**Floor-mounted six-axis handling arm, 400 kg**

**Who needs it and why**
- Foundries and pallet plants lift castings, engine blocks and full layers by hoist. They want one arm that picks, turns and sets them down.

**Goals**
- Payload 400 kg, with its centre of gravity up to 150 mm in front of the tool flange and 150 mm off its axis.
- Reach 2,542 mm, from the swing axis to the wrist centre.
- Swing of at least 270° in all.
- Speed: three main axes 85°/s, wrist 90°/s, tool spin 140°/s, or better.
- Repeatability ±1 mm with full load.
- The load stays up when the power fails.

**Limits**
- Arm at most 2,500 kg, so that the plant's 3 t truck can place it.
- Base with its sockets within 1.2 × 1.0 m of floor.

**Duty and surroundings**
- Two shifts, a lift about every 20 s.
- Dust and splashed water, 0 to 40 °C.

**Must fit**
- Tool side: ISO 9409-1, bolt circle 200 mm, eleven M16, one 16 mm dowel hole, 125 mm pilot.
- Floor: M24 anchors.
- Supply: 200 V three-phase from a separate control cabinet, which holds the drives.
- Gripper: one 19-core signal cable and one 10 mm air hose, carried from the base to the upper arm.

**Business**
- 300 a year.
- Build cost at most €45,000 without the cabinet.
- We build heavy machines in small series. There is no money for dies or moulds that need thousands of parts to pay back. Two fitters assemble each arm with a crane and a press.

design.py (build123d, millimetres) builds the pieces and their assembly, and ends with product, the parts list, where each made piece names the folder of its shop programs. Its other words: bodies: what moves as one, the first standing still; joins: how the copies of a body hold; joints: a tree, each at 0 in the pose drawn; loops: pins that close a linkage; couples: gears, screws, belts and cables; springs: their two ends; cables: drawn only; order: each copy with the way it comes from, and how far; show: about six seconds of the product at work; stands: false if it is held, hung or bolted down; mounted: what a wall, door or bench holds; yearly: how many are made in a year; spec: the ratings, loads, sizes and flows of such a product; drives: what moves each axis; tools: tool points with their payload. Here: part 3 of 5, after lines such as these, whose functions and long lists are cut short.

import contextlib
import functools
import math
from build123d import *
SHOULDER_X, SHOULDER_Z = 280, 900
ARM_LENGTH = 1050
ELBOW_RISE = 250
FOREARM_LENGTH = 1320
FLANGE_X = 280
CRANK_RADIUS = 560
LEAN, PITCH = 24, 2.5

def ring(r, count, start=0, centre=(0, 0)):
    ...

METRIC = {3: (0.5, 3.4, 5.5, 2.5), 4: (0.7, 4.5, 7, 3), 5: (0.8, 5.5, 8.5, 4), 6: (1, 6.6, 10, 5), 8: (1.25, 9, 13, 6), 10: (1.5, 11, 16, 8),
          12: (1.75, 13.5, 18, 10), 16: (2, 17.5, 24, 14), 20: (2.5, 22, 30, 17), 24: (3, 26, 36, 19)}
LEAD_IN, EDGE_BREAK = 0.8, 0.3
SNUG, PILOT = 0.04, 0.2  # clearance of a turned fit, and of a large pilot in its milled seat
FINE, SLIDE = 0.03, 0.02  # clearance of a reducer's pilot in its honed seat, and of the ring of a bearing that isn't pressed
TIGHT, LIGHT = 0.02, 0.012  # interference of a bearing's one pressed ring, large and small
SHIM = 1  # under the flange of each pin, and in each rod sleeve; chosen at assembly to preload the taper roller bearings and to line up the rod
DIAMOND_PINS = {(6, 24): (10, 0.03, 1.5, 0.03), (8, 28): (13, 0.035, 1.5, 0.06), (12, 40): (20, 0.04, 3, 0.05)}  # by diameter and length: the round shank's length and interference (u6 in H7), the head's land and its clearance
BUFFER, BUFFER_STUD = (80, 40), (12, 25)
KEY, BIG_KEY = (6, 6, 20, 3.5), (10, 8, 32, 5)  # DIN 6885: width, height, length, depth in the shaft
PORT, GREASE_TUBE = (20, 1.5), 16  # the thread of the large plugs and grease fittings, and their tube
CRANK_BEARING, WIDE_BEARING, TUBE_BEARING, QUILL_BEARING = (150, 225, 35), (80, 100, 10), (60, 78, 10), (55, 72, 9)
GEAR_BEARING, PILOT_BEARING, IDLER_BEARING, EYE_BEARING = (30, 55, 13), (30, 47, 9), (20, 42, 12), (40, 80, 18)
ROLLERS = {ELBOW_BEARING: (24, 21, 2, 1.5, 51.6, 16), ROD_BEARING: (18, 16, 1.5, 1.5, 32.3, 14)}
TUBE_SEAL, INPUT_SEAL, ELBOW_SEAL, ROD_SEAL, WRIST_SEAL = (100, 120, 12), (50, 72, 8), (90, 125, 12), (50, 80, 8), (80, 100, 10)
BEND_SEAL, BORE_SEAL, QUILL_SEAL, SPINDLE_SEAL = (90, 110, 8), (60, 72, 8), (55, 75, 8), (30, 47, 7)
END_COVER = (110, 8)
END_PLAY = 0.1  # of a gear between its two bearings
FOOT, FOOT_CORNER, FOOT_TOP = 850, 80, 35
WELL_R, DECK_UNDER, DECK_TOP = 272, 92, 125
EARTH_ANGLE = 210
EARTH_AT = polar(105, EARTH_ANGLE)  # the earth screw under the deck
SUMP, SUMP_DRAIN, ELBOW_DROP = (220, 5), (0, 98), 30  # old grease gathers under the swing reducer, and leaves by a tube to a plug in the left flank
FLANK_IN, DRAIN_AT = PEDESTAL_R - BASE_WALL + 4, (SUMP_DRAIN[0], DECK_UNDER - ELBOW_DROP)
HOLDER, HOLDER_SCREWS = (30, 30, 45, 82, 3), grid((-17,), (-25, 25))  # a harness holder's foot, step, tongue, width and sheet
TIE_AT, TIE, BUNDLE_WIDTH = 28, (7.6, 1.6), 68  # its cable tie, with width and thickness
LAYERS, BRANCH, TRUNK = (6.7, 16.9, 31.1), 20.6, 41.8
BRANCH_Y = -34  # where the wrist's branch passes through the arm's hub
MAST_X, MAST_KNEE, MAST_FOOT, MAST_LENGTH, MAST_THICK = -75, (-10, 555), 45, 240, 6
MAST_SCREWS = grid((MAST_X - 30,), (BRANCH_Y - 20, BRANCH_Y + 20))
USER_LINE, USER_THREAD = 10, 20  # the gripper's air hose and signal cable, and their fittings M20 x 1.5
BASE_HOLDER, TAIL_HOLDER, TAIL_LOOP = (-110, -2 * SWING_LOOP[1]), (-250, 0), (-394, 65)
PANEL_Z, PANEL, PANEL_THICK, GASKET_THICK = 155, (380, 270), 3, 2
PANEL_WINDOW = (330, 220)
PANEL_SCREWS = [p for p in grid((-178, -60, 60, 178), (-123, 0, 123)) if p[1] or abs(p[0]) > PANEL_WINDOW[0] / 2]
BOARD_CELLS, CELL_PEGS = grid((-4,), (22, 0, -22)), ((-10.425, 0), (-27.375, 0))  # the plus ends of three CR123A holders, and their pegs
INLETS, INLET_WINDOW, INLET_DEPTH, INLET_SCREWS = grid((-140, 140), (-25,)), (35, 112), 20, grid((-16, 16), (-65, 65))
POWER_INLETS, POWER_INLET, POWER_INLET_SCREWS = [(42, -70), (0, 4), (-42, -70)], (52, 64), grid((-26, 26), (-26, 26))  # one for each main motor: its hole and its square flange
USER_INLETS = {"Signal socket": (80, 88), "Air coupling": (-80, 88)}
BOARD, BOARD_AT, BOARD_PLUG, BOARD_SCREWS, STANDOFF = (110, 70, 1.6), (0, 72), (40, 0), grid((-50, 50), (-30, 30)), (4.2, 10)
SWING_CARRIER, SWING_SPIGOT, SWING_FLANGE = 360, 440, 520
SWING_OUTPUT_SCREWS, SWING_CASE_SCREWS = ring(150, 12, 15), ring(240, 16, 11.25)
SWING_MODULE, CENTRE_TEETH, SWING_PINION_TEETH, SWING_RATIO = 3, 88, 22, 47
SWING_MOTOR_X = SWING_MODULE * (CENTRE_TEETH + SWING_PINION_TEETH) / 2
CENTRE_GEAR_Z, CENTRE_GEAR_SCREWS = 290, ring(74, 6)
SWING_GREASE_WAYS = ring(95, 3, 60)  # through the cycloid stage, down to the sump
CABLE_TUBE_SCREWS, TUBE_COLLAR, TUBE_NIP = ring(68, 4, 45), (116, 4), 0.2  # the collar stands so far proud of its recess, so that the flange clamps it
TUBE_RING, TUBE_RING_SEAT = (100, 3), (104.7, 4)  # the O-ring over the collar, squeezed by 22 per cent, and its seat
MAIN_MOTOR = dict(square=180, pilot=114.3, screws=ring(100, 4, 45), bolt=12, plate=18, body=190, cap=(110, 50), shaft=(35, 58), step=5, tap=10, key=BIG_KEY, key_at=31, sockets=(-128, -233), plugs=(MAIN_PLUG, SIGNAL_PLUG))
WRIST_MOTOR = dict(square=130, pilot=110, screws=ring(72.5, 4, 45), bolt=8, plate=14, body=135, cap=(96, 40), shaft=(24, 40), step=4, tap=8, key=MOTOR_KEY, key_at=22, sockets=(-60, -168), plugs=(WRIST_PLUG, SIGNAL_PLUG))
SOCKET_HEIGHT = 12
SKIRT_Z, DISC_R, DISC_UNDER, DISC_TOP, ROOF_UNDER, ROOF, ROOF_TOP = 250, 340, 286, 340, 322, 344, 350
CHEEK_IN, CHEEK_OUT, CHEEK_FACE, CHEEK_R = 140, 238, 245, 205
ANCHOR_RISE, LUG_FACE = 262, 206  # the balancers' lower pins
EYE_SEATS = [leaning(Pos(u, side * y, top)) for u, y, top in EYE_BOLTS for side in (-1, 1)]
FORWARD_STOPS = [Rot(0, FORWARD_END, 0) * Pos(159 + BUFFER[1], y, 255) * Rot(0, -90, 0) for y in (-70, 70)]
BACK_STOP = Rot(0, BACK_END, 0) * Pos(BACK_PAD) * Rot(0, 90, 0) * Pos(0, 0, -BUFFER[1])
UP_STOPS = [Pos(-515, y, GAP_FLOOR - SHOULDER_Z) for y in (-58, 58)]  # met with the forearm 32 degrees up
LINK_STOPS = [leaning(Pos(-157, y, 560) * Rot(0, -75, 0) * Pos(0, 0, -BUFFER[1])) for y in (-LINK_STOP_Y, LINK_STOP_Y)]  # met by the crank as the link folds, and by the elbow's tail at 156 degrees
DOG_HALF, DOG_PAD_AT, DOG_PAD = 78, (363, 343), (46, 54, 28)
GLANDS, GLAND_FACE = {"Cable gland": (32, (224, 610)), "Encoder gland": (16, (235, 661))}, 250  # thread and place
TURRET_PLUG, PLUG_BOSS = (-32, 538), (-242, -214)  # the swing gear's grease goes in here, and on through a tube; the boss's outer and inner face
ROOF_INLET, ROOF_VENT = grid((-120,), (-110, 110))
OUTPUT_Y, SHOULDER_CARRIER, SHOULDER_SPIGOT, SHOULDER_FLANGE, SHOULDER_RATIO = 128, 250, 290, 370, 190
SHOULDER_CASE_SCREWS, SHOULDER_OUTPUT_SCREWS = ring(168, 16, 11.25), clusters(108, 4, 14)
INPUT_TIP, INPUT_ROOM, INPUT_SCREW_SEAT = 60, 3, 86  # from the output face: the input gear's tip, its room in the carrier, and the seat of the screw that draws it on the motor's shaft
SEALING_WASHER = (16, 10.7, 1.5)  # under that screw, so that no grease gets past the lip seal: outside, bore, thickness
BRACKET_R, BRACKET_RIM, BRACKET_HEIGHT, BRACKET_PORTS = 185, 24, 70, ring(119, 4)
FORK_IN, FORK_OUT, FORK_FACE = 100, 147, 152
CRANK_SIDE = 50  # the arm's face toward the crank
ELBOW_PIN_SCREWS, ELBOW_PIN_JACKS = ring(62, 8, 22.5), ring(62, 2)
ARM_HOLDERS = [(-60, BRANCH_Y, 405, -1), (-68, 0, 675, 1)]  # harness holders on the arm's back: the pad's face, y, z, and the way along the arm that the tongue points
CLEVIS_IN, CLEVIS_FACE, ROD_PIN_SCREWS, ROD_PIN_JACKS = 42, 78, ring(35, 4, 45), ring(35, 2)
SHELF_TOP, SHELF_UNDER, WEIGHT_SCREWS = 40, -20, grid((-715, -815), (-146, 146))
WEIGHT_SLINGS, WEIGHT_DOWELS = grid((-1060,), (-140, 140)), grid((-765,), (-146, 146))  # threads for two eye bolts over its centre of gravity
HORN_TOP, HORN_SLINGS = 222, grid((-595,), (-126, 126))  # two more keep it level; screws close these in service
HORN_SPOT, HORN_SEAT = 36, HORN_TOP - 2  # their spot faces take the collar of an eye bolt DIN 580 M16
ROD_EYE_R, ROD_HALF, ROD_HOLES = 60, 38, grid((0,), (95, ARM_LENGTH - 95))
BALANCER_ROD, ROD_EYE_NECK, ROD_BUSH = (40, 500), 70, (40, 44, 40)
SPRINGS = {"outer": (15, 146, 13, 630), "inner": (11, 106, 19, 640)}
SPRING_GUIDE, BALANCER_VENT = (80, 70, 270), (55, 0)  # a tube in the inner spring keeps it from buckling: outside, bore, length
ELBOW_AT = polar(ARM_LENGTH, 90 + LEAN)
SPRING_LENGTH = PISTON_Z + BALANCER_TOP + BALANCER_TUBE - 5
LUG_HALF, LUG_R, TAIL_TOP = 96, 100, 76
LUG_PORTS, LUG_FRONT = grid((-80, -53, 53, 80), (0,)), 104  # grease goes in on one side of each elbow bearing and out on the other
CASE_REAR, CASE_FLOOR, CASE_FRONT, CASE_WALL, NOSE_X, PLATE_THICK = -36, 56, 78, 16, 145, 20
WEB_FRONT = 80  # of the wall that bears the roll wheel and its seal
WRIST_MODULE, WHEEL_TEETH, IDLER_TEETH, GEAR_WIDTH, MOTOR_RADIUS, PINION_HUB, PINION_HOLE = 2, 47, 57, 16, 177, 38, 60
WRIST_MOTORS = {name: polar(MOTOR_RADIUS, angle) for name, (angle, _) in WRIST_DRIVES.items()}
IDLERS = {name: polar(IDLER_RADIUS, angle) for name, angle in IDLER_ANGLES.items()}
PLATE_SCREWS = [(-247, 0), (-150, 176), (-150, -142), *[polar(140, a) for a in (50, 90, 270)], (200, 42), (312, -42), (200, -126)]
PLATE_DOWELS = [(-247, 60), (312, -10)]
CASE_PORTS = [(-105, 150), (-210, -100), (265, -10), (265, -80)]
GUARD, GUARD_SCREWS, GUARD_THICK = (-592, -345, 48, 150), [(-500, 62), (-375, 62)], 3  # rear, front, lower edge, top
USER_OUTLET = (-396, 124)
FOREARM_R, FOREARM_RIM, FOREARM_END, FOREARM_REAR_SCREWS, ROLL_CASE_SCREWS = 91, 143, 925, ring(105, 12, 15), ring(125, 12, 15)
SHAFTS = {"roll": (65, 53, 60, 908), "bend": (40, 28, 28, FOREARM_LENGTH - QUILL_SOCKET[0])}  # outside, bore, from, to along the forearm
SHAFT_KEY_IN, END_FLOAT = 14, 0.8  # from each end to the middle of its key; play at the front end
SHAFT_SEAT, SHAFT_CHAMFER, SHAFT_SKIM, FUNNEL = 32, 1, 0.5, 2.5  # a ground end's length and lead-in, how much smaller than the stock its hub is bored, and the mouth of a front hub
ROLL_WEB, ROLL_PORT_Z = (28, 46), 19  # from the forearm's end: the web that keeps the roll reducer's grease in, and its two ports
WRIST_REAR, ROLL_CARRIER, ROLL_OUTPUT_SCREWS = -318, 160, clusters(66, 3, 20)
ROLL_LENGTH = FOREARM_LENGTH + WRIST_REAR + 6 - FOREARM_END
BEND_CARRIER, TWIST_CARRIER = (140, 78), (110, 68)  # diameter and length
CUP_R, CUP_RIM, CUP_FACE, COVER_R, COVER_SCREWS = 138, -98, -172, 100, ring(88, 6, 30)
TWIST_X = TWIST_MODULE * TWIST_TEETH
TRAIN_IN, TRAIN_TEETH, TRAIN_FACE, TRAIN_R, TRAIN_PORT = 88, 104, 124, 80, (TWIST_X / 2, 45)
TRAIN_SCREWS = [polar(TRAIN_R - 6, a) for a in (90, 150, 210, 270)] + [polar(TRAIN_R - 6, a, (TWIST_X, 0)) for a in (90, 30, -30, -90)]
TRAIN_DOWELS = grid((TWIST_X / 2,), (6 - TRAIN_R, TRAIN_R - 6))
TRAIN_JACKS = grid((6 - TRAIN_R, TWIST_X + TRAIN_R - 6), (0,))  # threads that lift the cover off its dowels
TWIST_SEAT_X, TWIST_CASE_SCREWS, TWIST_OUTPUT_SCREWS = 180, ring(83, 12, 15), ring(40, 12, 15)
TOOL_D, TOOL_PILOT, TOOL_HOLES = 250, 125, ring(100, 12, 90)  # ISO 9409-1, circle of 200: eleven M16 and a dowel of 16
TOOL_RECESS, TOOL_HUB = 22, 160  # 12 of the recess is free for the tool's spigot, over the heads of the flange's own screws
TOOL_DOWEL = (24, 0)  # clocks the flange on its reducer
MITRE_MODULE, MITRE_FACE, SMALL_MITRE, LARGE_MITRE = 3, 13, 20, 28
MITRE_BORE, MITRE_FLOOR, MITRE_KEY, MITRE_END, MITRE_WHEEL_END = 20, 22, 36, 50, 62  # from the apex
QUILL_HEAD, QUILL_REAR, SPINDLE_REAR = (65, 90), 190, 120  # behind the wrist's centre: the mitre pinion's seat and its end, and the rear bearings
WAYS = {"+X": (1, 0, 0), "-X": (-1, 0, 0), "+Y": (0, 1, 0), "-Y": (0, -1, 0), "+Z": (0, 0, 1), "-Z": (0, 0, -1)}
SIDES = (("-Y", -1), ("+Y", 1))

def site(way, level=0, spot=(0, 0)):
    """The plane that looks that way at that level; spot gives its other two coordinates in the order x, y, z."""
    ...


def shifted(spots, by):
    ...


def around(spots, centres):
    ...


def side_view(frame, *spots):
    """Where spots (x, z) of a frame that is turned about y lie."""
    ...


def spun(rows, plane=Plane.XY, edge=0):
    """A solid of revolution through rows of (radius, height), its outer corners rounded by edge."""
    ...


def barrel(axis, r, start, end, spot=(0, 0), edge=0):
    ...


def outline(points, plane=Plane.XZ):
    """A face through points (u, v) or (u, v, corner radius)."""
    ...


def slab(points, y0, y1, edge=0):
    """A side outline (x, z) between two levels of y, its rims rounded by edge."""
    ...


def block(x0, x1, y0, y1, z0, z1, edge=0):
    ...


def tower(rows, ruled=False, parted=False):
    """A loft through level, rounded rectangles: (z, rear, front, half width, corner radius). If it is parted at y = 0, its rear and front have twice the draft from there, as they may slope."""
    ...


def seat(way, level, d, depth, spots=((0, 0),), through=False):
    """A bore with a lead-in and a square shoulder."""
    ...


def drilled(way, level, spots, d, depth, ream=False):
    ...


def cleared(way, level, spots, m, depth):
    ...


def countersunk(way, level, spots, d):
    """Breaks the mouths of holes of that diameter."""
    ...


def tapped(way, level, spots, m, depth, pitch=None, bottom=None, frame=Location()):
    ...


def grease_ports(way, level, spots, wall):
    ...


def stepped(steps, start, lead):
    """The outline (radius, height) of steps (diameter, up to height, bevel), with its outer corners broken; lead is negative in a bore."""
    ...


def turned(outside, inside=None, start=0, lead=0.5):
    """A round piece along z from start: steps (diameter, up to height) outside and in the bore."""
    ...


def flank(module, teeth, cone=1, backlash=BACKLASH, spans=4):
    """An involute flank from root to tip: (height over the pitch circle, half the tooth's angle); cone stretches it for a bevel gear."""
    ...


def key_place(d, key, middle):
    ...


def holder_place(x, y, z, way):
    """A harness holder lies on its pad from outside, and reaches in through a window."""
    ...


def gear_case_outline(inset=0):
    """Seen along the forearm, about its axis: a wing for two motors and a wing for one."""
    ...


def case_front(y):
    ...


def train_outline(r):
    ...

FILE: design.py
def make_piston_rod():
    d, length = BALANCER_ROD
    with BuildPart() as rod:
        add(sleeve(d, 0, 0, length))
        tapped("+Z", length, [(0, 0)], 16, 36)
        tapped("-Z", 0, [(0, 0)], 16, 34)
    return rod.part


def make_spring_guide():
    with BuildPart() as guide:
        add(spun(stepped([(SPRING_GUIDE[0], SPRING_GUIDE[2])], 0, 2) + [(SPRING_GUIDE[1] / 2, z) for z in (SPRING_GUIDE[2], 0)]))
    return guide.part


def coil_spring(name):
    wire, outside, _, _ = SPRINGS[name]
    with BuildPart() as spring:
        add(sleeve(outside, outside - 2 * wire, 0, SPRING_LENGTH))
    return spring.part


def make_outer_spring():
    return coil_spring("outer")


def make_inner_spring():
    return coil_spring("inner")


# ---------------------------------------------------------------- covers, plates and fittings
def make_cable_tube():
    """The flange clamps its collar in the base, under an O-ring; the swing gear's seal runs on its hardened and ground top."""
    d = TUBE_SEAL[0]
    with BuildPart() as tube:
        turned([(d - 1, DECK_UNDER), (TUBE_COLLAR[0], DECK_UNDER + TUBE_COLLAR[1]), (d, ROOF_TOP + 4, 2)], [(90, ROOF_TOP + 4)], DECK_UNDER - 6)
    return tube.part


def make_tube_flange():
    with BuildPart() as flange:
        with BuildSketch():
            Circle(77)
            Circle(TUBE_SEAL[0] / 2 + 0.1, mode=Mode.SUBTRACT)
            with Locations(CABLE_TUBE_SCREWS):
                Circle(METRIC[6][1] / 2, mode=Mode.SUBTRACT)
        extrude(amount=6)
    return flange.part


def make_motor_plate():
    """Along z from the motors' flanges."""
    motors = list(WRIST_MOTORS.values())
    with BuildPart() as plate:
        extrude(gear_case_outline(), amount=PLATE_THICK)
        chamfer(plate.edges().filter_by(Axis.Z, reverse=True), LEAD_IN)
        for (_, outside, width), spots in ((GEAR_BEARING, [(0, 0)]), (IDLER_BEARING, IDLERS.values())):
            seat("+Z", PLATE_THICK, outside + SLIDE, width + 2 * END_PLAY, spots)
            seat("+Z", PLATE_THICK - width - 2 * END_PLAY, outside - 7, 1.5, spots)
        seat("-Z", 0, WRIST_MOTOR["pilot"] + SNUG, WRIST_MOTOR["step"] - 0.5, motors)
        seat("-Z", WRIST_MOTOR["step"] - 0.5, PINION_HOLE, PLATE_THICK - WRIST_MOTOR["step"] + 0.5, motors, through=True)
        cleared("-Z", 0, PLATE_SCREWS, 8, PLATE_THICK)
        drilled("-Z", 0, PLATE_DOWELS, 8, PLATE_THICK + 2, ream=True)
        tapped("-Z", 0, [spot for motor in motors for spot in shifted(WRIST_MOTOR["screws"], motor)], 8, PLATE_THICK + 3)
    return plate.part


def make_train_cover():
    """Along z from the bend housing's face."""
    with BuildPart() as cover:
        extrude(train_outline(TRAIN_R), amount=PLATE_THICK)
        seat("-Z", 0, GEAR_BEARING[1] + SLIDE, GEAR_BEARING[2] + END_PLAY, [(0, 0), (TWIST_X, 0)])
        seat("-Z", GEAR_BEARING[2] + END_PLAY, 48, 1.5, [(0, 0), (TWIST_X, 0)])
        cleared("-Z", 0, TRAIN_SCREWS, 6, PLATE_THICK)
        drilled("-Z", 0, TRAIN_DOWELS, 6, PLATE_THICK + 2, ream=True)
        grease_ports("+Z", PLATE_THICK, [TRAIN_PORT], PLATE_THICK)
        tapped("+Z", PLATE_THICK, TRAIN_JACKS, 6, PLATE_THICK + 2)
    return cover.part


def make_wrist_cover():
    with BuildPart() as cover:
        turned([(150, 0), (2 * COVER_R, 10, 2), (160, 18, 7)], [(136, 9), (0, 18)], -2.5)
        cleared("+Z", 10, COVER_SCREWS, 6, 10)
        grease_ports("+Z", 18, [(0, 0)], 9)
    return cover.part


def make_tool_flange():
    """Along z from the twist reducer's face. Tool side: ISO 9409-1, circle of 200."""
    face = FLANGE_X - TWIST_SEAT_X - TWIST_CARRIER[1]
    web = face - TOOL_RECESS
    with BuildPart() as flange:
        turned([(TOOL_HUB, web), (TOOL_D, face, 2)], [(TWIST_CARRIER[0] + SNUG, 0), (0, web), (TOOL_PILOT + TIGHT, face)], -4, LEAD_IN)
        cleared("+Z", web, TWIST_OUTPUT_SCREWS, 10, web)
        drilled("+Z", web, [TOOL_DOWEL], 6, web + 2, ream=True)
        grease_ports("+Z", web, [(0, 0)], web)
        drilled("+Z", face, TOOL_HOLES[:1], 16, TOOL_RECESS + 2, ream=True)
        tapped("+Z", face, TOOL_HOLES[1:], 16, TOOL_RECESS + 4)
        for way, level in (("+Z", face), ("-Z", web)):
            countersunk(way, level, TOOL_HOLES, 16)
    return flange.part


def make_cable_guard():
    """A saddle over the tail, where the harness comes up; the gripper's signals leave on its right side and its air on the left."""
    rear, front, low, top = GUARD
    half, t = CLEVIS_FACE - 5, GUARD_THICK
    saddle = [(-half - t, low), (-half - t, top, 2 * t), (half + t, top, 2 * t), (half + t, low), (half, low), (half, top - t, t), (-half, top - t, t), (-half, low)]
    with BuildPart() as guard:
        extrude(outline(saddle, Plane.YZ.offset(rear)), amount=front - rear, dir=(1, 0, 0))
        for spot in GUARD_SCREWS:
            add(barrel("Y", METRIC[6][1] / 2, -100, 100, spot), mode=Mode.SUBTRACT)
        add(barrel("Y", USER_THREAD / 2 + 0.25, -100, 100, USER_OUTLET), mode=Mode.SUBTRACT)
    return guard.part

def make_harness_holder():
    """Along z from the wall that it is screwed to; the cables are tied on its notched tongue."""
    foot, step, tongue, width, t = HOLDER
    section = [(-foot, 0), (t, 0, 2 * t), (t, step, t), (tongue, step), (tongue, step + t), (0, step + t, 2 * t), (0, t, t), (-foot, t)]
    with BuildPart() as holder:
        add(slab(section, -width / 2, width / 2))
        bored(HOLDER_SCREWS, METRIC[6][1], 0, t)
        for _, side in SIDES:
            add(block(TIE_AT - 4.5, TIE_AT + 4.5, side * BUNDLE_WIDTH / 2, side * width, step, step + t), mode=Mode.SUBTRACT)
    return holder.part


def mast_legs():
    """The mast's two legs, x along each and z toward the cables, and how far along it the tie lies. The upper one points the bundle at the shoulder's axis."""
    root, (x, z) = (MAST_X, ROOF), MAST_KNEE
    slopes = math.atan2(z - root[1], x - root[0]), math.atan2(SHOULDER_Z - z, SHOULDER_X - x) + math.asin(BRANCH / 2 / math.dist(MAST_KNEE, (SHOULDER_X, SHOULDER_Z)))
    return [(Pos(u, BRANCH_Y, w) * Rot(0, -math.degrees(slope), 0) * Rot(180, 0, 0), tie) for (u, w), slope, tie in zip((root, MAST_KNEE), slopes, (180, MAST_LENGTH - 17))]


def make_harness_mast():
    """Holds the whole harness over the swing tube, and leads the wrist's branch past the swing motor to the arm's hub."""
    t, half, legs = MAST_THICK, HOLDER[3] / 2, mast_legs()
    near = [(MAST_X - MAST_FOOT, ROOF), (MAST_X, ROOF), MAST_KNEE, *side_view(legs[1][0], (MAST_LENGTH, 0))]
    normals = [(Vector(b) - Vector(a)).normalized().rotate(Axis.Z, 90) for a, b in zip(near, near[1:])]
    far = [tuple(Vector(p) + (m + n) * (t / (1 + m.dot(n))))[:2] for p, m, n in zip(near, normals[:1] + normals, normals + normals[-1:])]
    with BuildPart() as mast:
        add(slab([near[0], (*near[1], 2 * t), (*near[2], t), near[3], far[3], (*far[2], 2 * t), (*far[1], t), far[0]], BRANCH_Y - half, BRANCH_Y + half))
        bored(MAST_SCREWS, METRIC[8][1], ROOF, ROOF + t)
        for leg, tie in legs:
            add([block(tie - 4.5, tie + 4.5, side * BUNDLE_WIDTH / 2, side * 2 * half, 1, -t - 1).moved(leg) for _, side in SIDES], mode=Mode.SUBTRACT)
    return mast.part


def panel_outline():
    with BuildSketch() as face:
        RectangleRounded(*PANEL, 10)
        with Locations(PANEL_SCREWS):
            Circle(METRIC[6][1] / 2, mode=Mode.SUBTRACT)
    return face.sketch


def panel_blank():
    with BuildSketch() as face:
        add(panel_outline())
        with Locations(INLETS):
            RectangleRounded(*INLET_WINDOW, 2, mode=Mode.SUBTRACT)
        with Locations(POWER_INLETS):
            Circle(POWER_INLET[0] / 2, mode=Mode.SUBTRACT)
        with Locations(*USER_INLETS.values()):
            Circle(USER_THREAD / 2 + 0.25, mode=Mode.SUBTRACT)
        with Locations(shifted(BOARD_SCREWS, BOARD_AT)):
            Circle(STANDOFF[0] / 2, mode=Mode.SUBTRACT)
    return face.sketch


def make_connector_plate():
    with BuildPart() as plate:
        extrude(panel_blank(), amount=PANEL_THICK)
        tapped("+Z", PANEL_THICK, around(INLET_SCREWS, INLETS) + around(POWER_INLET_SCREWS, POWER_INLETS), 4, PANEL_THICK + 2)
    return plate.part


def make_gasket():
    with BuildPart() as gasket:
        with BuildSketch():
            add(panel_outline())
            RectangleRounded(*PANEL_WINDOW, 12, mode=Mode.SUBTRACT)
        extrude(amount=GASKET_THICK)
    return gasket.part


def make_battery_board():
    with BuildPart() as board:
        with BuildSketch():
            Rectangle(*BOARD[:2])
            with Locations(BOARD_SCREWS + [spot for cell in BOARD_CELLS for spot in shifted(CELL_PEGS, cell)]):
                Circle(1.6, mode=Mode.SUBTRACT)
        extrude(amount=BOARD[2])
    return board.part


# ---------------------------------------------------------------- bought parts
def sleeve(outside, bore, start, end):
    return spun([(bore / 2, start), (outside / 2, start), (outside / 2, end), (bore / 2, end)])


def shape(outside, inside=None, start=0):
    """A bought round part: steps (diameter, up to height) outside and in the bore."""
    return spun(stepped(outside, start, 0.5) + stepped(inside or [(0, outside[-1][1])], start, -0.3)[::-1])


def bored(spots, d, start, end):
    add([barrel("Z", d / 2, start, end, spot) for spot in spots], mode=Mode.SUBTRACT)


def hexagon(across, start, end, mode=Mode.SUBTRACT):
    add(Solid.extrude(outline(ring(across / math.sqrt(3), 6), Plane.XY.offset(start)), (0, 0, end - start)), mode=mode)


def make_screw(m, length):
    """ISO 4762."""
    _, _, head, socket = METRIC[m]
    with BuildPart() as screw:
        add(spun([(0, -length), (m / 2 - 0.6, -length), (m / 2, 0.6 - length), (m / 2, 0), (head / 2, 0), (head / 2, 0.9 * m), (0.44 * head, m), (0, m)]))
        hexagon(socket, 0.45 * m, m)
    return screw.part


def make_pin(d, length, edge):
    """A dowel or a stud."""
    with BuildPart() as pin:
        add(spun([(0, 0), (d / 2 - edge, 0), (d / 2, math.copysign(edge, length)), (d / 2, length - math.copysign(edge, length)), (d / 2 - edge, length), (0, length)]))
    return pin.part


def make_diamond_pin(d, length):
    """A round shank, and a head that is relieved to two lands, on +y and -y."""
    shank, tight, land, clearance = DIAMOND_PINS[d, length]
    r, head = (d + tight) / 2, (d - clearance) / 2
    waist = land / 2 + r * math.tan(math.radians(30))
    with BuildPart() as pin:
        add(spun([(0, 0), (r - LEAD_IN, 0), (r, LEAD_IN), (r, shank), (head, shank), (head, length - 2 * LEAD_IN), (head - LEAD_IN, length), (0, length)]))
        with BuildSketch(Plane.XY.offset(shank)):
            Circle(d)
            Polygon((waist, 0), (land / 2, r), (-land / 2, r), (-waist, 0), (-land / 2, -r), (land / 2, -r), align=None, mode=Mode.SUBTRACT)
        extrude(amount=length - shank, mode=Mode.SUBTRACT)
    return pin.part


def make_key(key):
    width, height, length, _ = key
    with BuildPart() as bar:
        with BuildSketch():
            SlotOverall(length, width)
        extrude(amount=height)
    return bar.part


def make_sleeve(outside, bore, length):
    with BuildPart() as bush:
        add(sleeve(outside, bore, 0, length))
    return bush.part


def raceway(size, play=0):
    """The steps of a ball bearing's inner ring with its groove, or with play those of the balls that run in it."""
    bore, outside, width = size
    land, floor = bore + 0.33 * (outside - bore) + play, bore + 0.2 * (outside - bore) + play
    return [(land, 0.3 * width + play), (floor, 0.7 * width - play), (land, width)]


def make_inner_ring(size):
    with BuildPart() as race:
        add(shape(raceway(size), [(size[0], size[2])]))
    return race.part


def make_outer_ring(size):
    """With the balls and their cage."""
    bore, outside, width = size
    land, (*balls, (gap, _)) = outside - 0.33 * (outside - bore), raceway(size, 0.1)
    with BuildPart() as race:
        add(shape([(outside, width)], [(land, 0.8), *balls, (gap, width - 0.8), (land, width)]))
    return race.part


def cup_track(size, z, play=0):
    least, angle = ROLLERS[size][4:]
    return least + z * math.tan(math.radians(angle)) - play, z


def make_cup(size):
    _, width, _, corner, _, _ = ROLLERS[size]
    with BuildPart() as cup:
        revolve(outline([cup_track(size, 0), (size[1] / 2, 0, corner), (size[1] / 2, width), cup_track(size, width)]), axis=Axis.Z)
    return cup.part


def make_cone(size):
    """With the ring that its rollers and their cage sweep."""
    (bore, outside, total), (width, _, corner, *_) = size, ROLLERS[size]
    low, high, small_rib, large_rib = total - 0.87 * width, total - 0.19 * width, bore / 2 + (outside - bore) / 8, bore / 2 + (outside - bore) / 4
    rollers = [(small_rib, low), *(cup_track(size, z - 0.1 * width, SNUG) for z in (low, high)), (large_rib, high)]
    with BuildPart() as cone:
        revolve(outline([(bore / 2, total - width), (small_rib, total - width), *rollers, (large_rib, total), (bore / 2, total, corner)]), axis=Axis.Z)
    return cone.part


def make_seal(size, tight=0):
    bore, outside, width = size
    r, rim = bore / 2, (outside + tight) / 2
    with BuildPart() as seal:
        add(spun([(r + 1, 0), (rim, 0), (rim, width), (rim - 2, width), (rim - 2, 2), (r + 3, 2), (r + 3, width - 1.5), (r + 1, width - 1.5), (r, width - 2.5), (r, width - 3.5)]))
    return seal.part


def make_end_cover():
    d, width = END_COVER
    with BuildPart() as cover:
        add(shape([(d, width)], [(0, 2), (d - 5, width)]))
    return cover.part


def make_cable_tie(sheet, bundle):
    """Round a notched sheet below z = 0 and the cables on it."""
    (width, t), half = TIE, BUNDLE_WIDTH / 2
    loop = lambda d: outline([(-half - d, -sheet - d), (half + d, -sheet - d), (half + d, bundle + d, 6 + d), (-half - d, bundle + d, 6 + d)], Plane.YZ.offset(-width / 2))
    with BuildPart() as tie:
        extrude(loop(t), amount=width, dir=(1, 0, 0))
        add(block(-6, 6, -5.9, 5.9, -sheet - 7.6, -sheet, 1))
        extrude(loop(0), amount=width, dir=(1, 0, 0), mode=Mode.SUBTRACT)
    return tie.part


def make_earth_lug():
    """The wire leaves along +x."""
    with BuildPart() as lug:
        add(barrel("Z", 6.5, 0, 2))
        add(block(0, 13.5, -3.5, 3.5, 0, 2))
        add(barrel("X", 3.7, 12.5, 23.5, (0, 3.75)))
        add(barrel("X", 2.75, 14, 23.5, (0, 3.75)), mode=Mode.SUBTRACT)
        bored([(0, 0)], 8.4, 0, 2)
    return lug.part


def make_tube_grommet():
    with BuildPart() as grommet:
        add(spun([(42, -10), (45, -10), (45, 0), (49.5, 0), (49.5, 3), (44, 3), (42, 1)]))
    return grommet.part


def make_grease_plug():
    with BuildPart() as plug:
        add(make_pin(10, -8, 0.5))
        hexagon(5, -4, 0)
    return plug.part


def make_screw_plug():
    with BuildPart() as plug:
        add(make_pin(PORT[0], -10, 0.8))
        hexagon(10, -5, 0)
    return plug.part


def make_grease_union():
    """The tube leaves along +z."""
    with BuildPart() as union:
        add(shape([(PORT[0], 0), (23, 26, 1.5)], start=-8))
        hexagon(24, 0, 10, Mode.ADD)
        bored([(0, 0)], GREASE_TUBE - 3, -8, 26)
        bored([(0, 0)], GREASE_TUBE + 0.2, 6, 26)
    return union.part


def make_grease_elbow():
    """The tube leaves along +x."""
    with BuildPart() as elbow:
        add(shape([(PORT[0], 0), (23, ELBOW_DROP + 13, 3)], start=-8))
        hexagon(24, 0, 10, Mode.ADD)
        add(barrel("X", 11, 0, 36, (0, ELBOW_DROP)))
        bored([(0, 0)], GREASE_TUBE - 3, -8, ELBOW_DROP + 7)
        for d, start in ((GREASE_TUBE - 4, 0), (GREASE_TUBE + 0.2, 16)):
            add(barrel("X", d / 2, start, 36, (0, ELBOW_DROP)), mode=Mode.SUBTRACT)
    return elbow.part


def make_o_ring(bore, cord):
    with BuildPart() as seal:
        Torus((bore + cord) / 2, cord / 2)
    return seal.part


def make_grease_nipple():
    """DIN 71412 A."""
    with BuildPart() as nipple:
        add(shape([(10, 3), (5, 7), (6.5, 11, 1.5)], start=-5.5))
        hexagon(11, 0, 3, Mode.ADD)
    return nipple.part


def make_eye_bolt():
    with BuildPart() as bolt:
        with Locations(Location((0, 0, 45), (90, 0, 0))):
            Torus(35, 10)
        add(spun([(0, -36), (11, -36), (12, -35), (12, 0), (25, 0), (25, 6), (16, 18), (0, 18)]))
    return bolt.part


def make_arm_buffer():
    with BuildPart() as buffer:
        add(shape([(BUFFER_STUD[0], 0), (*BUFFER, 3)], start=-BUFFER_STUD[1]))
    return buffer.part


def make_stop_pad():
    with BuildPart() as pad:
        with BuildSketch():
            RectangleRounded(*DOG_PAD[:2], 5)
        extrude(amount=DOG_PAD[2])
        bored([(0, 0)], METRIC[10][1], 0, 5)
        bored([(0, 0)], 18, 5, DOG_PAD[2])
    return pad.part


def make_gland(m, cable):
    with BuildPart() as gland:
        add(shape([(m, 0), (m + 3, 0.5 * m + 14, 3)], start=-8))
        hexagon(m + 4, 0, 5, Mode.ADD)
        hexagon(m + 4, 9, 0.5 * m + 9, Mode.ADD)
        bored([(0, 0)], cable + 0.4, -8, 0.5 * m + 14)
    return gland.part


def make_bulkhead(nose, bore):
    """A fitting of the user's lines, through a sheet below z = 0: the steps of its nose and of its bore."""
    with BuildPart() as fitting:
        hexagon(24, 0, 5, Mode.ADD)
        bored([(0, 0)], 19, 0, 5)
        add(shape([(USER_THREAD, 0), *nose], bore, -12))
    return fitting.part


def make_lock_nut():
    with BuildPart() as nut:
        hexagon(24, 0, 3, Mode.ADD)
        bored([(0, 0)], USER_THREAD, 0, 3)
    return nut.part


def make_power_inlet():
    hole, flange = POWER_INLET
    with BuildPart() as inlet:
        with BuildSketch():
            RectangleRounded(flange, flange, 6)
        extrude(amount=5)
        add(shape([(hole - 2, 34)], [(0, 12), (hole - 8, 34)], -INLET_DEPTH))
        bored(POWER_INLET_SCREWS, METRIC[4][1], 0, 5)
    return inlet.part


def make_inlet():
    """Bulkhead housing of size 24 B with its insert and the studs for the hood's levers."""
    w, h = INLET_WINDOW
    with BuildPart() as inlet:
        add(block(-21.5, 21.5, -70, 70, 0, 5))
        add(tower([(z, -21.5, 21.5, 59, 5) for z in (5, 28)]))
        add(block(-w / 2 + 1, w / 2 - 1, -h / 2 + 1, h / 2 - 1, -INLET_DEPTH, 0))
        add(block(-16, 16, -53, 53, 14, 28), mode=Mode.SUBTRACT)
        for y in (-30, 30):
            add([barrel("X", 3.5, side * 21, side * 27, (y, 18)) for side in (-1, 1)])
        bored(INLET_SCREWS, METRIC[4][1], 0, 5)
    return inlet.part


def socket_base(motor, k):
    """Where the power socket (0) and the encoder socket (1) stand on the motor's +x side."""
    return (motor["square"] / 2 - 2, motor["cap"][0] / 2 + 1)[k], motor["sockets"][k]


def make_stator(motor):
    """The flange's face at z = 0, the shaft toward +z; brake and encoder are in its rear."""
    square, plate, (cap, cap_length) = motor["square"], motor["plate"], motor["cap"]
    rear, notch = -plate - motor["body"], motor["screws"][0][0] - METRIC[motor["bolt"]][2] / 2 - 3
    with BuildPart() as stator:
        with BuildSketch():
            RectangleRounded(square, square, 12)
        extrude(amount=-plate)
        for start, end, size in ((-plate, rear + 60, square - 4), (rear + 60, rear + 58, square - 8), (rear + 58, rear, square - 4)):
            with BuildSketch(Plane.XY.offset(start)):
                RectangleRounded(size, size, 6)
                with GridLocations(2 * notch + 60, 2 * notch + 60, 2, 2):
                    RectangleRounded(60, 60, 11, mode=Mode.SUBTRACT)
            extrude(amount=end - start)
        add(barrel("Z", cap / 2, rear - cap_length, rear + 10, edge=8))
        add(barrel("Z", motor["pilot"] / 2, 0, motor["step"] - 1))
        for k, plug in enumerate(motor["plugs"]):
            r, z = socket_base(motor, k)
            add(barrel("X", plug[0] / 2, r - 8, r, (0, z)))
            add(barrel("X", plug[0] / 2 - 3, r, r + SOCKET_HEIGHT, (0, z)))
        bored(motor["screws"], METRIC[motor["bolt"]][1], -plate, 0)
        bored([(0, 0)], motor["shaft"][0] + 8.1, rear + 20, 10)
    return stator.part


def make_rotor(motor):
    d, length = motor["shaft"]
    with BuildPart() as rotor:
        add(shape([(d + 8, motor["step"]), (d, length)], start=20.1 - motor["plate"] - motor["body"]))
        add(make_key(motor["key"]).moved(key_place(d, motor["key"], motor["key_at"])), mode=Mode.SUBTRACT)
        bored([(0, 0)], motor["tap"], length - 24, length)
    return rotor.part


def make_plug(plug):
    """An angled plug, screwed on its socket; the cable leaves along +x."""
    d, height, outlet, cable = plug
    with BuildPart() as body:
        add(shape([(d, 14), (d - 3, height - 1, 3)], [(d - 6, SOCKET_HEIGHT + 1), (0, height - 1)]))
        add(barrel("X", d / 2 - 4.5, 0, outlet, (0, height - d / 2), edge=1.5))
        add(barrel("X", cable / 2 + 0.3, outlet - 14, outlet, (0, height - d / 2)), mode=Mode.SUBTRACT)
    return body.part


def make_straight_plug(plug):
    """The cable leaves along +z."""
    d, height, outlet, cable = plug
    end = height + outlet - d / 2
    with BuildPart() as body:
        add(shape([(d, 14), (d - 3, height, 3), (cable + 10, end, 1.5)], [(d - 6, SOCKET_HEIGHT + 1), (0, end - 14), (cable + 0.6, end)]))
    return body.part


def planets(radius, r, start, end, floor):
    """The three spur gears on a cycloidal reducer's crankshafts."""
    for spot in ring(radius, 3):
        add(barrel("Z", r, start, end, spot))
        add(barrel("Z", r / 4, floor, start, spot))


def collared(d, start, end, top, play=0):
    return [(d + play, start - play), (d + 14 + play, end + play), (d + play, top)]


def make_swing_case():
    with BuildPart() as case:
        add(shape([(SWING_SPIGOT, 75), (SWING_FLANGE, SKIRT_Z - DECK_TOP), (SWING_SPIGOT, 140)], [*collared(SWING_CARRIER, 40, 110, 130, 0.1), (SWING_CARRIER + 20, 140)], 12))
        bored(SWING_CASE_SCREWS, METRIC[12][1], 75, 125)
    return case.part


def make_swing_carrier():
    with BuildPart() as carrier:
        add(shape(collared(SWING_CARRIER, 40, 110, 130), [(112, 110), (138.1, 120), (130.1, 130)]))
        planets(128, 52, 131, 145, 129)
        bored(SWING_OUTPUT_SCREWS, 16, 0, 32)
        bored(SWING_GREASE_WAYS, 16, 0, 130)
    return carrier.part


def make_swing_input():
    top = CENTRE_GEAR_Z - DECK_TOP
    with BuildPart() as gear:
        add(shape([(138, 119.9), (130, 131), (151, 147), (170, top), (120, top + 6)], [(106, top + 6)], 110.1))
        bored(CENTRE_GEAR_SCREWS, 8, top - 16, top)
    return gear.part


def make_shoulder_case():
    with BuildPart() as case:
        add(shape([(SHOULDER_SPIGOT, 77), (SHOULDER_FLANGE, CHEEK_FACE - OUTPUT_Y), (SHOULDER_SPIGOT, 125)], [*collared(SHOULDER_CARRIER, 34, 86, 98, 0.1), (264, 125)], 22))
        bored(SHOULDER_CASE_SCREWS, METRIC[12][1], 77, 117)
    return case.part


def make_shoulder_carrier():
    with BuildPart() as carrier:
        add(shape(collared(SHOULDER_CARRIER, 34, 86, 98), [(0, INPUT_TIP - INPUT_ROOM), (29.1, 98)]))
        planets(70, 55, 100, 116, 97)
        bored(SHOULDER_OUTPUT_SCREWS, METRIC[16][1], 0, 98)
    return carrier.part


def hub_slot(d, key, start, end):
    add(block(0, d / 2 + key[1] - key[3] + 0.3, -key[0] / 2, key[0] / 2, start, end), mode=Mode.SUBTRACT)


def make_shoulder_input():
    end, (d, length) = CHEEK_FACE + BRACKET_HEIGHT - OUTPUT_Y - MAIN_MOTOR["step"], MAIN_MOTOR["shaft"]
    with BuildPart() as gear:
        add(shape([(29, 120), (INPUT_SEAL[0], end)], [(METRIC[10][2] + 2, INPUT_SCREW_SEAT), (METRIC[10][1], end - length + 3), (d + TIGHT, end)], INPUT_TIP))
        hub_slot(d, BIG_KEY, end - 48, end)
    return gear.part


def make_roll_case():
    with BuildPart() as case:
        add(shape([(190, 0), (280, 40, 3), (230, 75, 4)], [(172, 0), *collared(ROLL_CARRIER, 12, 60, 75, 0.1)], -8))
        bored(ROLL_CASE_SCREWS, 10, 0, 28)
        for spot in ring(125, 12):  # the screws that close it
            add(make_screw(10, 2).moved(Pos(*spot, 40)))
    return case.part


def make_roll_carrier():
    with BuildPart() as carrier:
        add(shape(collared(ROLL_CARRIER, 12, 60, ROLL_LENGTH), [(76.1, 48), (84.1, 60), (64, 70), (BORE_SEAL[1], ROLL_LENGTH)]))
        planets(61, 22.5, -2, -16, 1)
        bored(ROLL_OUTPUT_SCREWS, METRIC[12][1], 0, ROLL_LENGTH)
    return carrier.part


def make_roll_input():
    d, bore, _, end = SHAFTS["roll"]
    floor = end - FOREARM_END
    with BuildPart() as gear:
        add(shape([(WRIST_SEAL[0], floor - 1), (76, 48.1), (84, 59.9), (BORE_SEAL[0], 80, 1.5)], [(d - SHAFT_SKIM, floor), (bore - 1, 80)], floor - 30))
        add(spun([(0, floor - 30), (d / 2 + FUNNEL, floor - 30), (0, floor - 30 + d / 2 + FUNNEL)]), mode=Mode.SUBTRACT)
        hub_slot(d, KEY, floor - 30, floor)
    return gear.part


def make_wrist_case(spigot, flange, thick, body, carrier, screws):
    with BuildPart() as case:
        add(shape([(spigot, 0), (flange, thick), (body, carrier[1] - 8)], collared(carrier[0], 6, carrier[1] - 18, carrier[1] - 8, 0.1), -6))
        bored(screws, METRIC[8][1], 0, thick)
    return case.part


def make_wrist_carrier(carrier, screws, dowels=()):
    d, length = carrier
    with BuildPart() as output:
        add(shape(collared(d, 6, length - 18, length), [(30.1, 20), (20, length)]))
        bored(screws, 10, length - 22, length)
        for spot in dowels:
            bored([spot], 6, length - 16, length)
    return output.part


def make_wrist_input(reach, floor, hub):
    """Along z from the mitre gears' apex, with a stub for the gear between floor and hub."""
    with BuildPart() as shaft:
        add(shape([(MITRE_BORE + 2 * TIGHT, hub), (30, reach + 19.9)], start=floor + 1))
        add(make_key(KEY).moved(key_place(MITRE_BORE, KEY, hub - SHAFT_KEY_IN)), mode=Mode.SUBTRACT)
    return shaft.part


def make_mitre(teeth, hub, bore, d):
    """Along z from the apex; hub and bore are steps (diameter, up to height), and d is the keyed bore."""
    r, side, c, inner = MITRE_MODULE * teeth / 2, flank(MITRE_MODULE, teeth, math.sqrt(2)), math.sqrt(0.5), 1 - MITRE_FACE * math.sqrt(2) / (MITRE_MODULE * teeth)
    root = (r + side[0][0] * c + 0.1, r - side[0][0] * c - 0.1)
    section = lambda s: Wire.make_polygon([Vector(r + h * c, (r + h * c) * math.radians(a), r - h * c) * s for h, a in [(h, -a) for h, a in side] + side[::-1]])
    with BuildPart() as gear:
        back = root[1] + 1.5
        add(spun([(root[0] * inner, root[1] * inner), root, (root[0] - 1.5, back)] + stepped(hub, back, 0.01)[1:] + stepped(bore, root[1] * inner, -0.01)[::-1]))
        tooth = Solid.make_loft([section(1), section(inner)], True)
        add([tooth.moved(Rot(0, 0, 360 * k / teeth)) for k in range(teeth)])
        hub_slot(d, KEY, hub[-1][1] - 28, hub[-1][1])
    return gear.part


def make_small_mitre():
    return make_mitre(SMALL_MITRE, [(36, MITRE_END)], [(MITRE_BORE + TIGHT, MITRE_END)], MITRE_BORE)


def make_mitre_pinion():
    """The floor of its bore keeps the twist spindle's front bearing in the quill."""
    d, end = QUILL_HEAD
    return make_mitre(LARGE_MITRE, [(78, end - 2)], [(50, MITRE_END), (d + TIGHT, end - 2)], d)


def make_mitre_wheel():
    return make_mitre(LARGE_MITRE, [(45, MITRE_WHEEL_END)], [(MITRE_BORE + TIGHT, MITRE_WHEEL_END)], MITRE_BORE)


# ---------------------------------------------------------------- where the pieces sit, in the order of assembly
FLOOR = Location()
SHOULDER = Pos(SHOULDER_X, 0, SHOULDER_Z)
ARM = SHOULDER * Rot(0, -LEAN, 0)
CRANK = SHOULDER * Rot(0, -PITCH, 0)
ROD = Pos((CRANK * Pos(-CRANK_RADIUS, 0, 0)).position) * Rot(0, -LEAN, 0)
ELBOW = Pos(SHOULDER_X + ELBOW_AT[0], 0, SHOULDER_Z + ELBOW_AT[1]) * Rot(0, -PITCH, 0)
FOREARM = ELBOW * Pos(0, 0, ELBOW_RISE)
WRIST = FOREARM * Pos(FOREARM_LENGTH, 0, 0)
ANCHOR = SHOULDER * Pos(0, 0, ANCHOR_RISE)
EARTH = Pos(*EARTH_AT, DECK_UNDER) * Rot(0, 0, EARTH_ANGLE) * Rot(180, 0, 0)
PLACES, BODIES, JOINS, BENCH, MOTORS, PLUGS, SPRING_ENDS, TIES = {}, {"base": []}, [], [[]], {}, {}, [], []


def on(frame, way, level=0, spot=(0, 0), turn=0):
    return frame * site(way, level, spot).location * Rot(0, 0, turn)


CABLE_TUBE = Pos(0, 0, -TUBE_NIP)
DRAIN_ELBOW, DRAIN_UNION = on(FLOOR, "-Z", DECK_UNDER, SUMP_DRAIN, -90), on(FLOOR, "-Y", FLANK_IN, DRAIN_AT)
INLET_UNIONS = on(FLOOR, "+Y", PLUG_BOSS[1], TURRET_PLUG), on(FLOOR, "+Z", ROOF, ROOF_INLET)


def point(frame, *xyz):
    return [round(v, 4) for v in (frame * Pos(*xyz or (0, 0, 0))).position]


def toward(frame, way="+Z"):
    return [round(v, 6) for v in (frame * Pos(WAYS[way])).position - frame.position]


def put(name, body, places, way="+Z", travel=80, together=False):
    """Sets copies of a piece; they come from that way of their own frame, or in one step with the piece before."""
    places = [places] if isinstance(places, Location) else places
    copies = [f"{name}-{len(PLACES.get(name, [])) + k + 1}" for k in range(len(places))]
    PLACES.setdefault(name, []).extend(places)
    BODIES.setdefault(body, []).extend(copies)
    if together:
        BENCH[-1][-1]["put"] += copies
    else:
        BENCH[-1].append({"put": copies[:], **({"from": toward(places[0], way), "travel": travel} if BENCH[-1] else {})})
    return copies[0] if len(copies) == 1 else copies


@contextlib.contextmanager
def aside(name, way, travel):
    """What is put inside is built on the bench and then comes in as one."""
    BENCH.append([])
    yield
    steps = BENCH.pop()
    BENCH[-1] += [{"group": name, "steps": steps}, {"put": [f"@{name}"], "from": way, "travel": travel}]


def pressed(*pair):
    JOINS.append([*pair, "press"])


def bonded(*pair):
    JOINS.append([*pair, "glue"])


def brought_from(*offsets):
    """The last step has more moves, further out."""
    step = BENCH[-1][-1]
    travel = step.pop("travel")
    step["path"] = [[travel * v for v in step.pop("from")], *offsets]


def screws(m, length, body, frame, way, level, spots, reached_from=None):
    put(f"Screw M{m}x{length}", body, [on(frame, way, level, spot) for spot in spots], travel=length + (3 * m + 10 if reached_from else 10))
    if reached_from:
        brought_from(reached_from)


def dowel_pair(d, length, body, seated_in, frame, way, level, spots, travel=30):
    """In the face at that level: a round dowel, and a diamond pin whose lands stand across the line between the two."""
    first, second = (on(frame, way, level, spot) * Pos(0, 0, -DIAMOND_PINS[d, length][0]) for spot in spots)
    line = (second.inverse() * first).position
    for kind, place in (("Dowel", first), ("Diamond pin", second * Rot(0, 0, math.degrees(math.atan2(line.Y, line.X))))):
        pressed(put(f"{kind} {d}x{length}", body, place, travel=travel), seated_in)


def flange_screws(length, way, level, spots):
    """Between the forearm's two flanges the screws come in from above and from below."""
    for side in (1, -1):
        screws(10, length, "upper arm", FOREARM, way, level, [spot for spot in spots if spot[1] * side > 0], [0, 0, 150 * side])


def grease_plugs(body, frame, way, level, spots, travel=20):
    put("Grease plug", body, [on(frame, way, level, spot) for spot in spots], travel=travel)


def bearing(name, outer, inner, place, way="+Z", travel=80):
    """Both rings, on their two bodies."""
    return put(f"{name} outer ring", outer, place, way, travel), put(f"{name} inner ring", inner, place, together=True)


def set_in(tight, loose):
    """One ring of a bearing is pressed on the bench; the other slides home and is set with a releasable retaining compound of 6 MPa, so no force goes through the balls."""
    pressed(*tight)
    bonded(*loose)


def key(name, size, body, frame, d, middle):
    return put(name, body, frame * key_place(d, size, middle), travel=15)


def meshing(angle, wheel, pinion):
    """The turn of a pinion that stands at that angle from a wheel with a tooth on +x."""
    return angle + 180 + 180 / pinion + angle * wheel / pinion


def motor(name, size, body, place, turn, way="-Z", travel=80):
    """Stator, rotor and key; gives the key's name."""
    kind, sizes, key_name = ("Main", MAIN_MOTOR, "Key 10x8") if size == "main" else ("Wrist", WRIST_MOTOR, "Key 8x7")
    MOTORS[name] = [put(f"{kind} motor stator", body, place, way, travel), put(f"{kind} motor rotor", f"{name} rotor", place * Rot(0, 0, turn), together=True)]
    return key(key_name, sizes["key"], f"{name} rotor", place * Rot(0, 0, turn), sizes["shaft"][0], sizes["key_at"])


def plugs(name, sizes, body, place, turn=None, path=()):
    """Angled plugs with that turn, or straight ones; notes where each cable leaves."""
    for k, (kind, (d, height, outlet, _)) in enumerate(zip(("main" if sizes is MAIN_MOTOR else "wrist", "encoder"), sizes["plugs"])):
        r, z = socket_base(sizes, k)
        socket = on(place, "+X", r, (0, z), turn or 0)
        PLUGS[name, k] = on(socket, "+Z", height + outlet - d / 2) if turn is None else on(socket, "+X", outlet, (0, height - d / 2))
        put(f"{'Straight' if turn is None else 'Angled'} {kind} plug", body, socket, travel=16)
        if path:
            brought_from(*path)


def harness_holder(body, place, tie="Cable tie", way="+Z"):
    holder = put("Harness holder", body, place, way, 60)
    screws(6, 12, body, place, way, HOLDER[4] * (way == "+Z"), HOLDER_SCREWS)
    TIES.append((tie, body, place * Pos(TIE_AT, 0, HOLDER[1] + HOLDER[4]), holder))


def bulkhead(name, body, place, sheet):
    put(name, body, place, travel=30)
    put("Lock nut", body, on(place, "-Z", -sheet), travel=15)


def fit_swing():
    deck, drive = Pos(0, 0, DECK_TOP), on(FLOOR, "-Z", ROOF_TOP, (SWING_MOTOR_X, 0), -90)
    put("Base", "base", FLOOR)
    with aside("turret", WAYS["+Z"], 260):
        turret = put("Turret", "turret", FLOOR)
        pressed(put("Tube seal", "turret", on(FLOOR, "-Z", ROOF_UNDER + TUBE_SEAL[2]), travel=100), turret)
        with aside("swing reducer", WAYS["-Z"], 100):
            put("Swing reducer case", "turret", deck)
            put("Swing reducer carrier", "base", deck, together=True)
            put("Swing reducer input", "swing input", deck, together=True)
            put("Centre gear", "swing input", Pos(0, 0, CENTRE_GEAR_Z))
            screws(8, 25, "swing input", FLOOR, "+Z", CENTRE_GEAR_Z + 12, CENTRE_GEAR_SCREWS)
        screws(12, 70, "turret", deck, "-Z", 75, SWING_CASE_SCREWS)
    screws(16, 60, "base", FLOOR, "-Z", DECK_UNDER, SWING_OUTPUT_SCREWS)
    with aside("cable tube", WAYS["-Z"], 300):
        put("Cable tube", "base", CABLE_TUBE)
        put("Tube O-ring", "base", CABLE_TUBE * Pos(0, 0, DECK_UNDER + TUBE_COLLAR[1] + TUBE_RING_SEAT[1] / 2), travel=280)
    pressed("Tube O-ring-1", "Base-1")
    put("Tube flange", "base", CABLE_TUBE * Pos(0, 0, DECK_UNDER - 6), "-Z", 20)
    screws(6, 16, "base", CABLE_TUBE, "-Z", DECK_UNDER - 6, CABLE_TUBE_SCREWS)
    put("Grease elbow", "base", DRAIN_ELBOW, travel=20)
    put("Grease union", "base", DRAIN_UNION, travel=20)
    put("Screw plug", "base", on(FLOOR, "+Y", FOOT / 2 - 1, DRAIN_AT), travel=20)
    harness_holder("base", on(FLOOR, "-Z", DECK_UNDER + 6, BASE_HOLDER), "Trunk cable tie")
    put("Earth lug", "base", EARTH, travel=20)
    put("Lock washer", "base", EARTH * Pos(0, 0, 2), travel=20)
    screws(8, 16, "base", EARTH, "+Z", 4, [(0, 0)])
    for way, z in (("-Z", DECK_UNDER - 6), ("+Z", ROOF_TOP + 4)):
        pressed(put("Tube grommet", "base", on(CABLE_TUBE, way, z), travel=30), "Cable tube-1")
    with aside("swing motor", WAYS["+Z"], 750):
        turn = 90 + meshing(0, CENTRE_TEETH, SWING_PINION_TEETH)
        motor("swing", "main", "turret", drive, turn)
        put("Swing pinion", "swing rotor", drive * Rot(0, 0, turn))
        put("Keeper", "swing rotor", on(drive, "+Z", ROOF_TOP - CENTRE_GEAR_Z))
        screws(10, 25, "swing rotor", drive, "+Z", ROOF_TOP - CENTRE_GEAR_Z + 6, [(0, 0)])
    screws(12, 35, "turret", drive, "-Z", -MAIN_MOTOR["plate"], MAIN_MOTOR["screws"])
    plugs("swing", MAIN_MOTOR, "turret", drive, 180, ([-130, 0, 0], [0, -135, 0], [0, 0, 700]))
    grease_plugs("turret", FLOOR, "+Z", ROOF, [ROOF_VENT], 700)
    for union, out in zip(INLET_UNIONS, ([0, 180, 0], [0, 0, 100])):
        put("Grease union", "turret", union, travel=20)
        brought_from(out, [0, 0, 700])
    put("Screw plug", "turret", on(FLOOR, "-Y", PLUG_BOSS[0], TURRET_PLUG), travel=20)
    mast = put("Harness mast", "turret", FLOOR, travel=100)
    brought_from([0, -BRANCH_Y, 0], [0, 0, 800])
    screws(8, 20, "turret", FLOOR, "+Z", ROOF + MAST_THICK, MAST_SCREWS)
    TIES.extend((name, "turret", leg * Pos(tie, 0, 0), mast) for name, (leg, tie) in zip(("Mast trunk cable tie", "Mast cable tie"), mast_legs()))
    for way, side in SIDES:
        put("Stop pad", "turret", on(FLOOR, way, side * DOG_HALF, DOG_PAD_AT), travel=30)
        screws(10, 20, "turret", FLOOR, way, side * (DOG_HALF + 5), [DOG_PAD_AT])
        for name, (_, spot) in GLANDS.items():
            put(name, "turret", on(FLOOR, way, side * GLAND_FACE, spot), travel=20)
    for places in (FORWARD_STOPS, [BACK_STOP], UP_STOPS):
        put("Arm buffer", "turret", [SHOULDER * place for place in places], travel=40)
    for place in EYE_SEATS:
        put("Eye bolt", "turret", SHOULDER * place, travel=50)

def fit_shoulder():
    with aside("arm and crank", WAYS["+Z"], 700):
        put("Lower arm", "arm", ARM)
        for place in LINK_STOPS:
            put("Arm buffer", "arm", ARM * place, travel=40)
        for holder in ARM_HOLDERS:
            harness_holder("arm", ARM * holder_place(*holder), way="-Z")
        with aside("crank", WAYS["+Y"], 120):
            pressed(put("Crank", "crank", CRANK), bearing("Crank bearing", "arm", "crank", on(SHOULDER, "+Y", CRANK_SIDE - 2 - CRANK_BEARING[2]), "-Z", 40)[1])
    for (way, side), name, link in zip(SIDES, ("arm", "crank"), (ARM, CRANK)):
        outward, bracket = toward(SHOULDER, way), on(SHOULDER, way, side * CHEEK_FACE)
        drive = SHOULDER * Location(Plane((0, side * (CHEEK_FACE + BRACKET_HEIGHT), 0), x_dir=WAYS["-Z"], z_dir=(0, -side, 0)))
        put("Shoulder reducer case", "turret", on(SHOULDER, way, side * OUTPUT_Y), travel=140)
        put("Shoulder reducer carrier", name, on(link, way, side * OUTPUT_Y), together=True)
        screws(16, 120, name, link, way, side * (OUTPUT_Y + 98), SHOULDER_OUTPUT_SCREWS)
        with aside(f"{name} bracket", outward, 90):
            pressed(put("Motor bracket", "turret", bracket), put("Input seal", "turret", on(bracket, "-Z", BRACKET_HEIGHT - 18 + INPUT_SEAL[2]), "-Z", 30))
            grease_plugs("turret", bracket, "+Z", 40, BRACKET_PORTS)
        screws(12, 90, "turret", bracket, "+Z", BRACKET_RIM, SHOULDER_CASE_SCREWS)
        with aside(f"{name} motor", outward, 150):
            motor(name, "main", "turret", drive, 0)
            gear = on(SHOULDER, way, side * OUTPUT_Y, turn=90 * side)
            put("Shoulder reducer input", f"{name} rotor", gear, "-Z")
            put("Sealing washer", f"{name} rotor", on(gear, "-Z", INPUT_SCREW_SEAT), travel=40)
            screws(10, 65, f"{name} rotor", gear, "-Z", INPUT_SCREW_SEAT - SEALING_WASHER[2], [(0, 0)])
        screws(12, 35, "turret", drive, "-Z", -MAIN_MOTOR["plate"], MAIN_MOTOR["screws"])
        plugs(name, MAIN_MOTOR, "turret", drive)


def rod_pivot(body, frame):
    """One pin goes through both cheeks of a clevis, a push fit in the rod's two taper roller bearings. Its flange is screwed to the near cheek, over the shim that lines up the rod.
    A sleeve is screwed on its far end, over the shim that sets the preload, so the bearings' thrust stays in the pin and doesn't spread the cheeks; two jack screws draw either."""
    axis = (-CRANK_RADIUS, 0)
    put("Rod shim", body, on(frame, "-Y", -CLEVIS_FACE, axis), travel=20)
    put("Rod pin", body, on(frame, "-Y", 0, axis), travel=170)
    screws(8, 25, body, frame, "-Y", -CLEVIS_FACE - 10, shifted(ROD_PIN_SCREWS, axis))
    put("Sleeve shim", body, on(frame, "+Y", CLEVIS_FACE - SHIM, axis), travel=20)
    put("Rod sleeve", body, on(frame, "+Y", 0, axis), travel=60)
    screws(10, 35, body, frame, "+Y", CLEVIS_FACE + 10, [axis])


def fit_rod():
    with aside("rod", toward(ROD), 160):
        rod = put("Link rod", "rod", ROD)
        for z, link in ((0, "crank"), (ARM_LENGTH, "upper arm")):
            for way, side in SIDES:
                bearing("Rod bearing", "rod", link, on(ROD, way, side * 9, (0, z)), travel=40)
                pressed(put("Rod seal", "rod", on(on(ROD, way, side * (ROD_HALF - 1), (0, z)), "-Z"), "-Z", 20), rod)
            for way, side in (("+X", 1), ("-X", -1)):
                grease_plugs("rod", ROD, way, side * (ROD_EYE_R - 1), [(0, z)])
    rod_pivot("crank", CRANK)
    dowel_pair(12, 40, "crank", "Crank-1", CRANK, "+Z", SHELF_TOP, WEIGHT_DOWELS)
    put("Counterweight", "crank", CRANK, travel=60)
    brought_from([-500, 0, 0])
    screws(20, 80, "crank", CRANK, "-Z", SHELF_UNDER + 21, WEIGHT_SCREWS, [400 * v for v in toward(CRANK, "-X")])
    screws(16, 25, "crank", CRANK, "+Z", HORN_SEAT, HORN_SLINGS)


def fit_upper_arm():
    axis = on(FOREARM, "+X")
    at = lambda x: axis * Pos(0, 0, x)
    with aside("upper arm", toward(ARM), 300):
        casing = put("Elbow casing", "upper arm", ELBOW)
        harness_holder("upper arm", on(ELBOW, "-Z", TAIL_TOP - 18, TAIL_HOLDER))
        for way, side in SIDES:
            pressed(put("End cover", "upper arm", on(ELBOW, way, side * (CLEVIS_IN + 0.5)), travel=70), casing)
            bearing("Elbow bearing", "upper arm", "arm", on(ELBOW, way, side * (LUG_HALF - 40)), travel=60)
            pressed(put("Elbow seal", "upper arm", on(on(ELBOW, way, side * (LUG_HALF - 1)), "-Z"), "-Z", 20), casing)
        for port in CASE_PORTS:
            grease_plugs("upper arm", FOREARM, "+X", case_front(port[0]) - 0.2, [port])
        grease_plugs("upper arm", ELBOW, "+X", LUG_FRONT - 1, LUG_PORTS)
        pressed(put("Wrist seal", "upper arm", on(axis, "-Z", WEB_FRONT), "-Z", 90), casing)
        with aside("forearm", toward(axis), 60):
            pressed(put("Forearm", "upper arm", at(NOSE_X)), put("Wrist seal", "upper arm", at(FOREARM_END - ROLL_WEB[0] - WRIST_SEAL[2]), travel=60))
            for way, side in SIDES:
                grease_plugs("upper arm", at(0), way, side * (FOREARM_RIM - 0.5), [(0, FOREARM_END - ROLL_PORT_Z)])
        flange_screws(40, "+X", NOSE_X + 24, FOREARM_REAR_SCREWS)
    for way, side in SIDES:
        put("Elbow shim", "arm", on(ARM, way, side * FORK_FACE, (0, ARM_LENGTH)), travel=20)
        put("Elbow pin", "arm", on(ARM, way, 0, (0, ARM_LENGTH)), travel=110)
        screws(10, 35, "arm", ARM, way, side * (FORK_FACE + 14), shifted(ELBOW_PIN_SCREWS, (0, ARM_LENGTH)))
    rod_pivot("upper arm", ELBOW)


def geared_input(name, piece, mitre, frame, hub):
    """A wrist reducer's input shaft takes its key and its mitre gear."""
    shaft = put(piece, f"{name} input", frame, together=True)
    key("Key 6x6", KEY, f"{name} input", frame, MITRE_BORE, hub - SHAFT_KEY_IN)
    pressed(put(mitre, f"{name} input", frame, "-Z", 40), shaft)
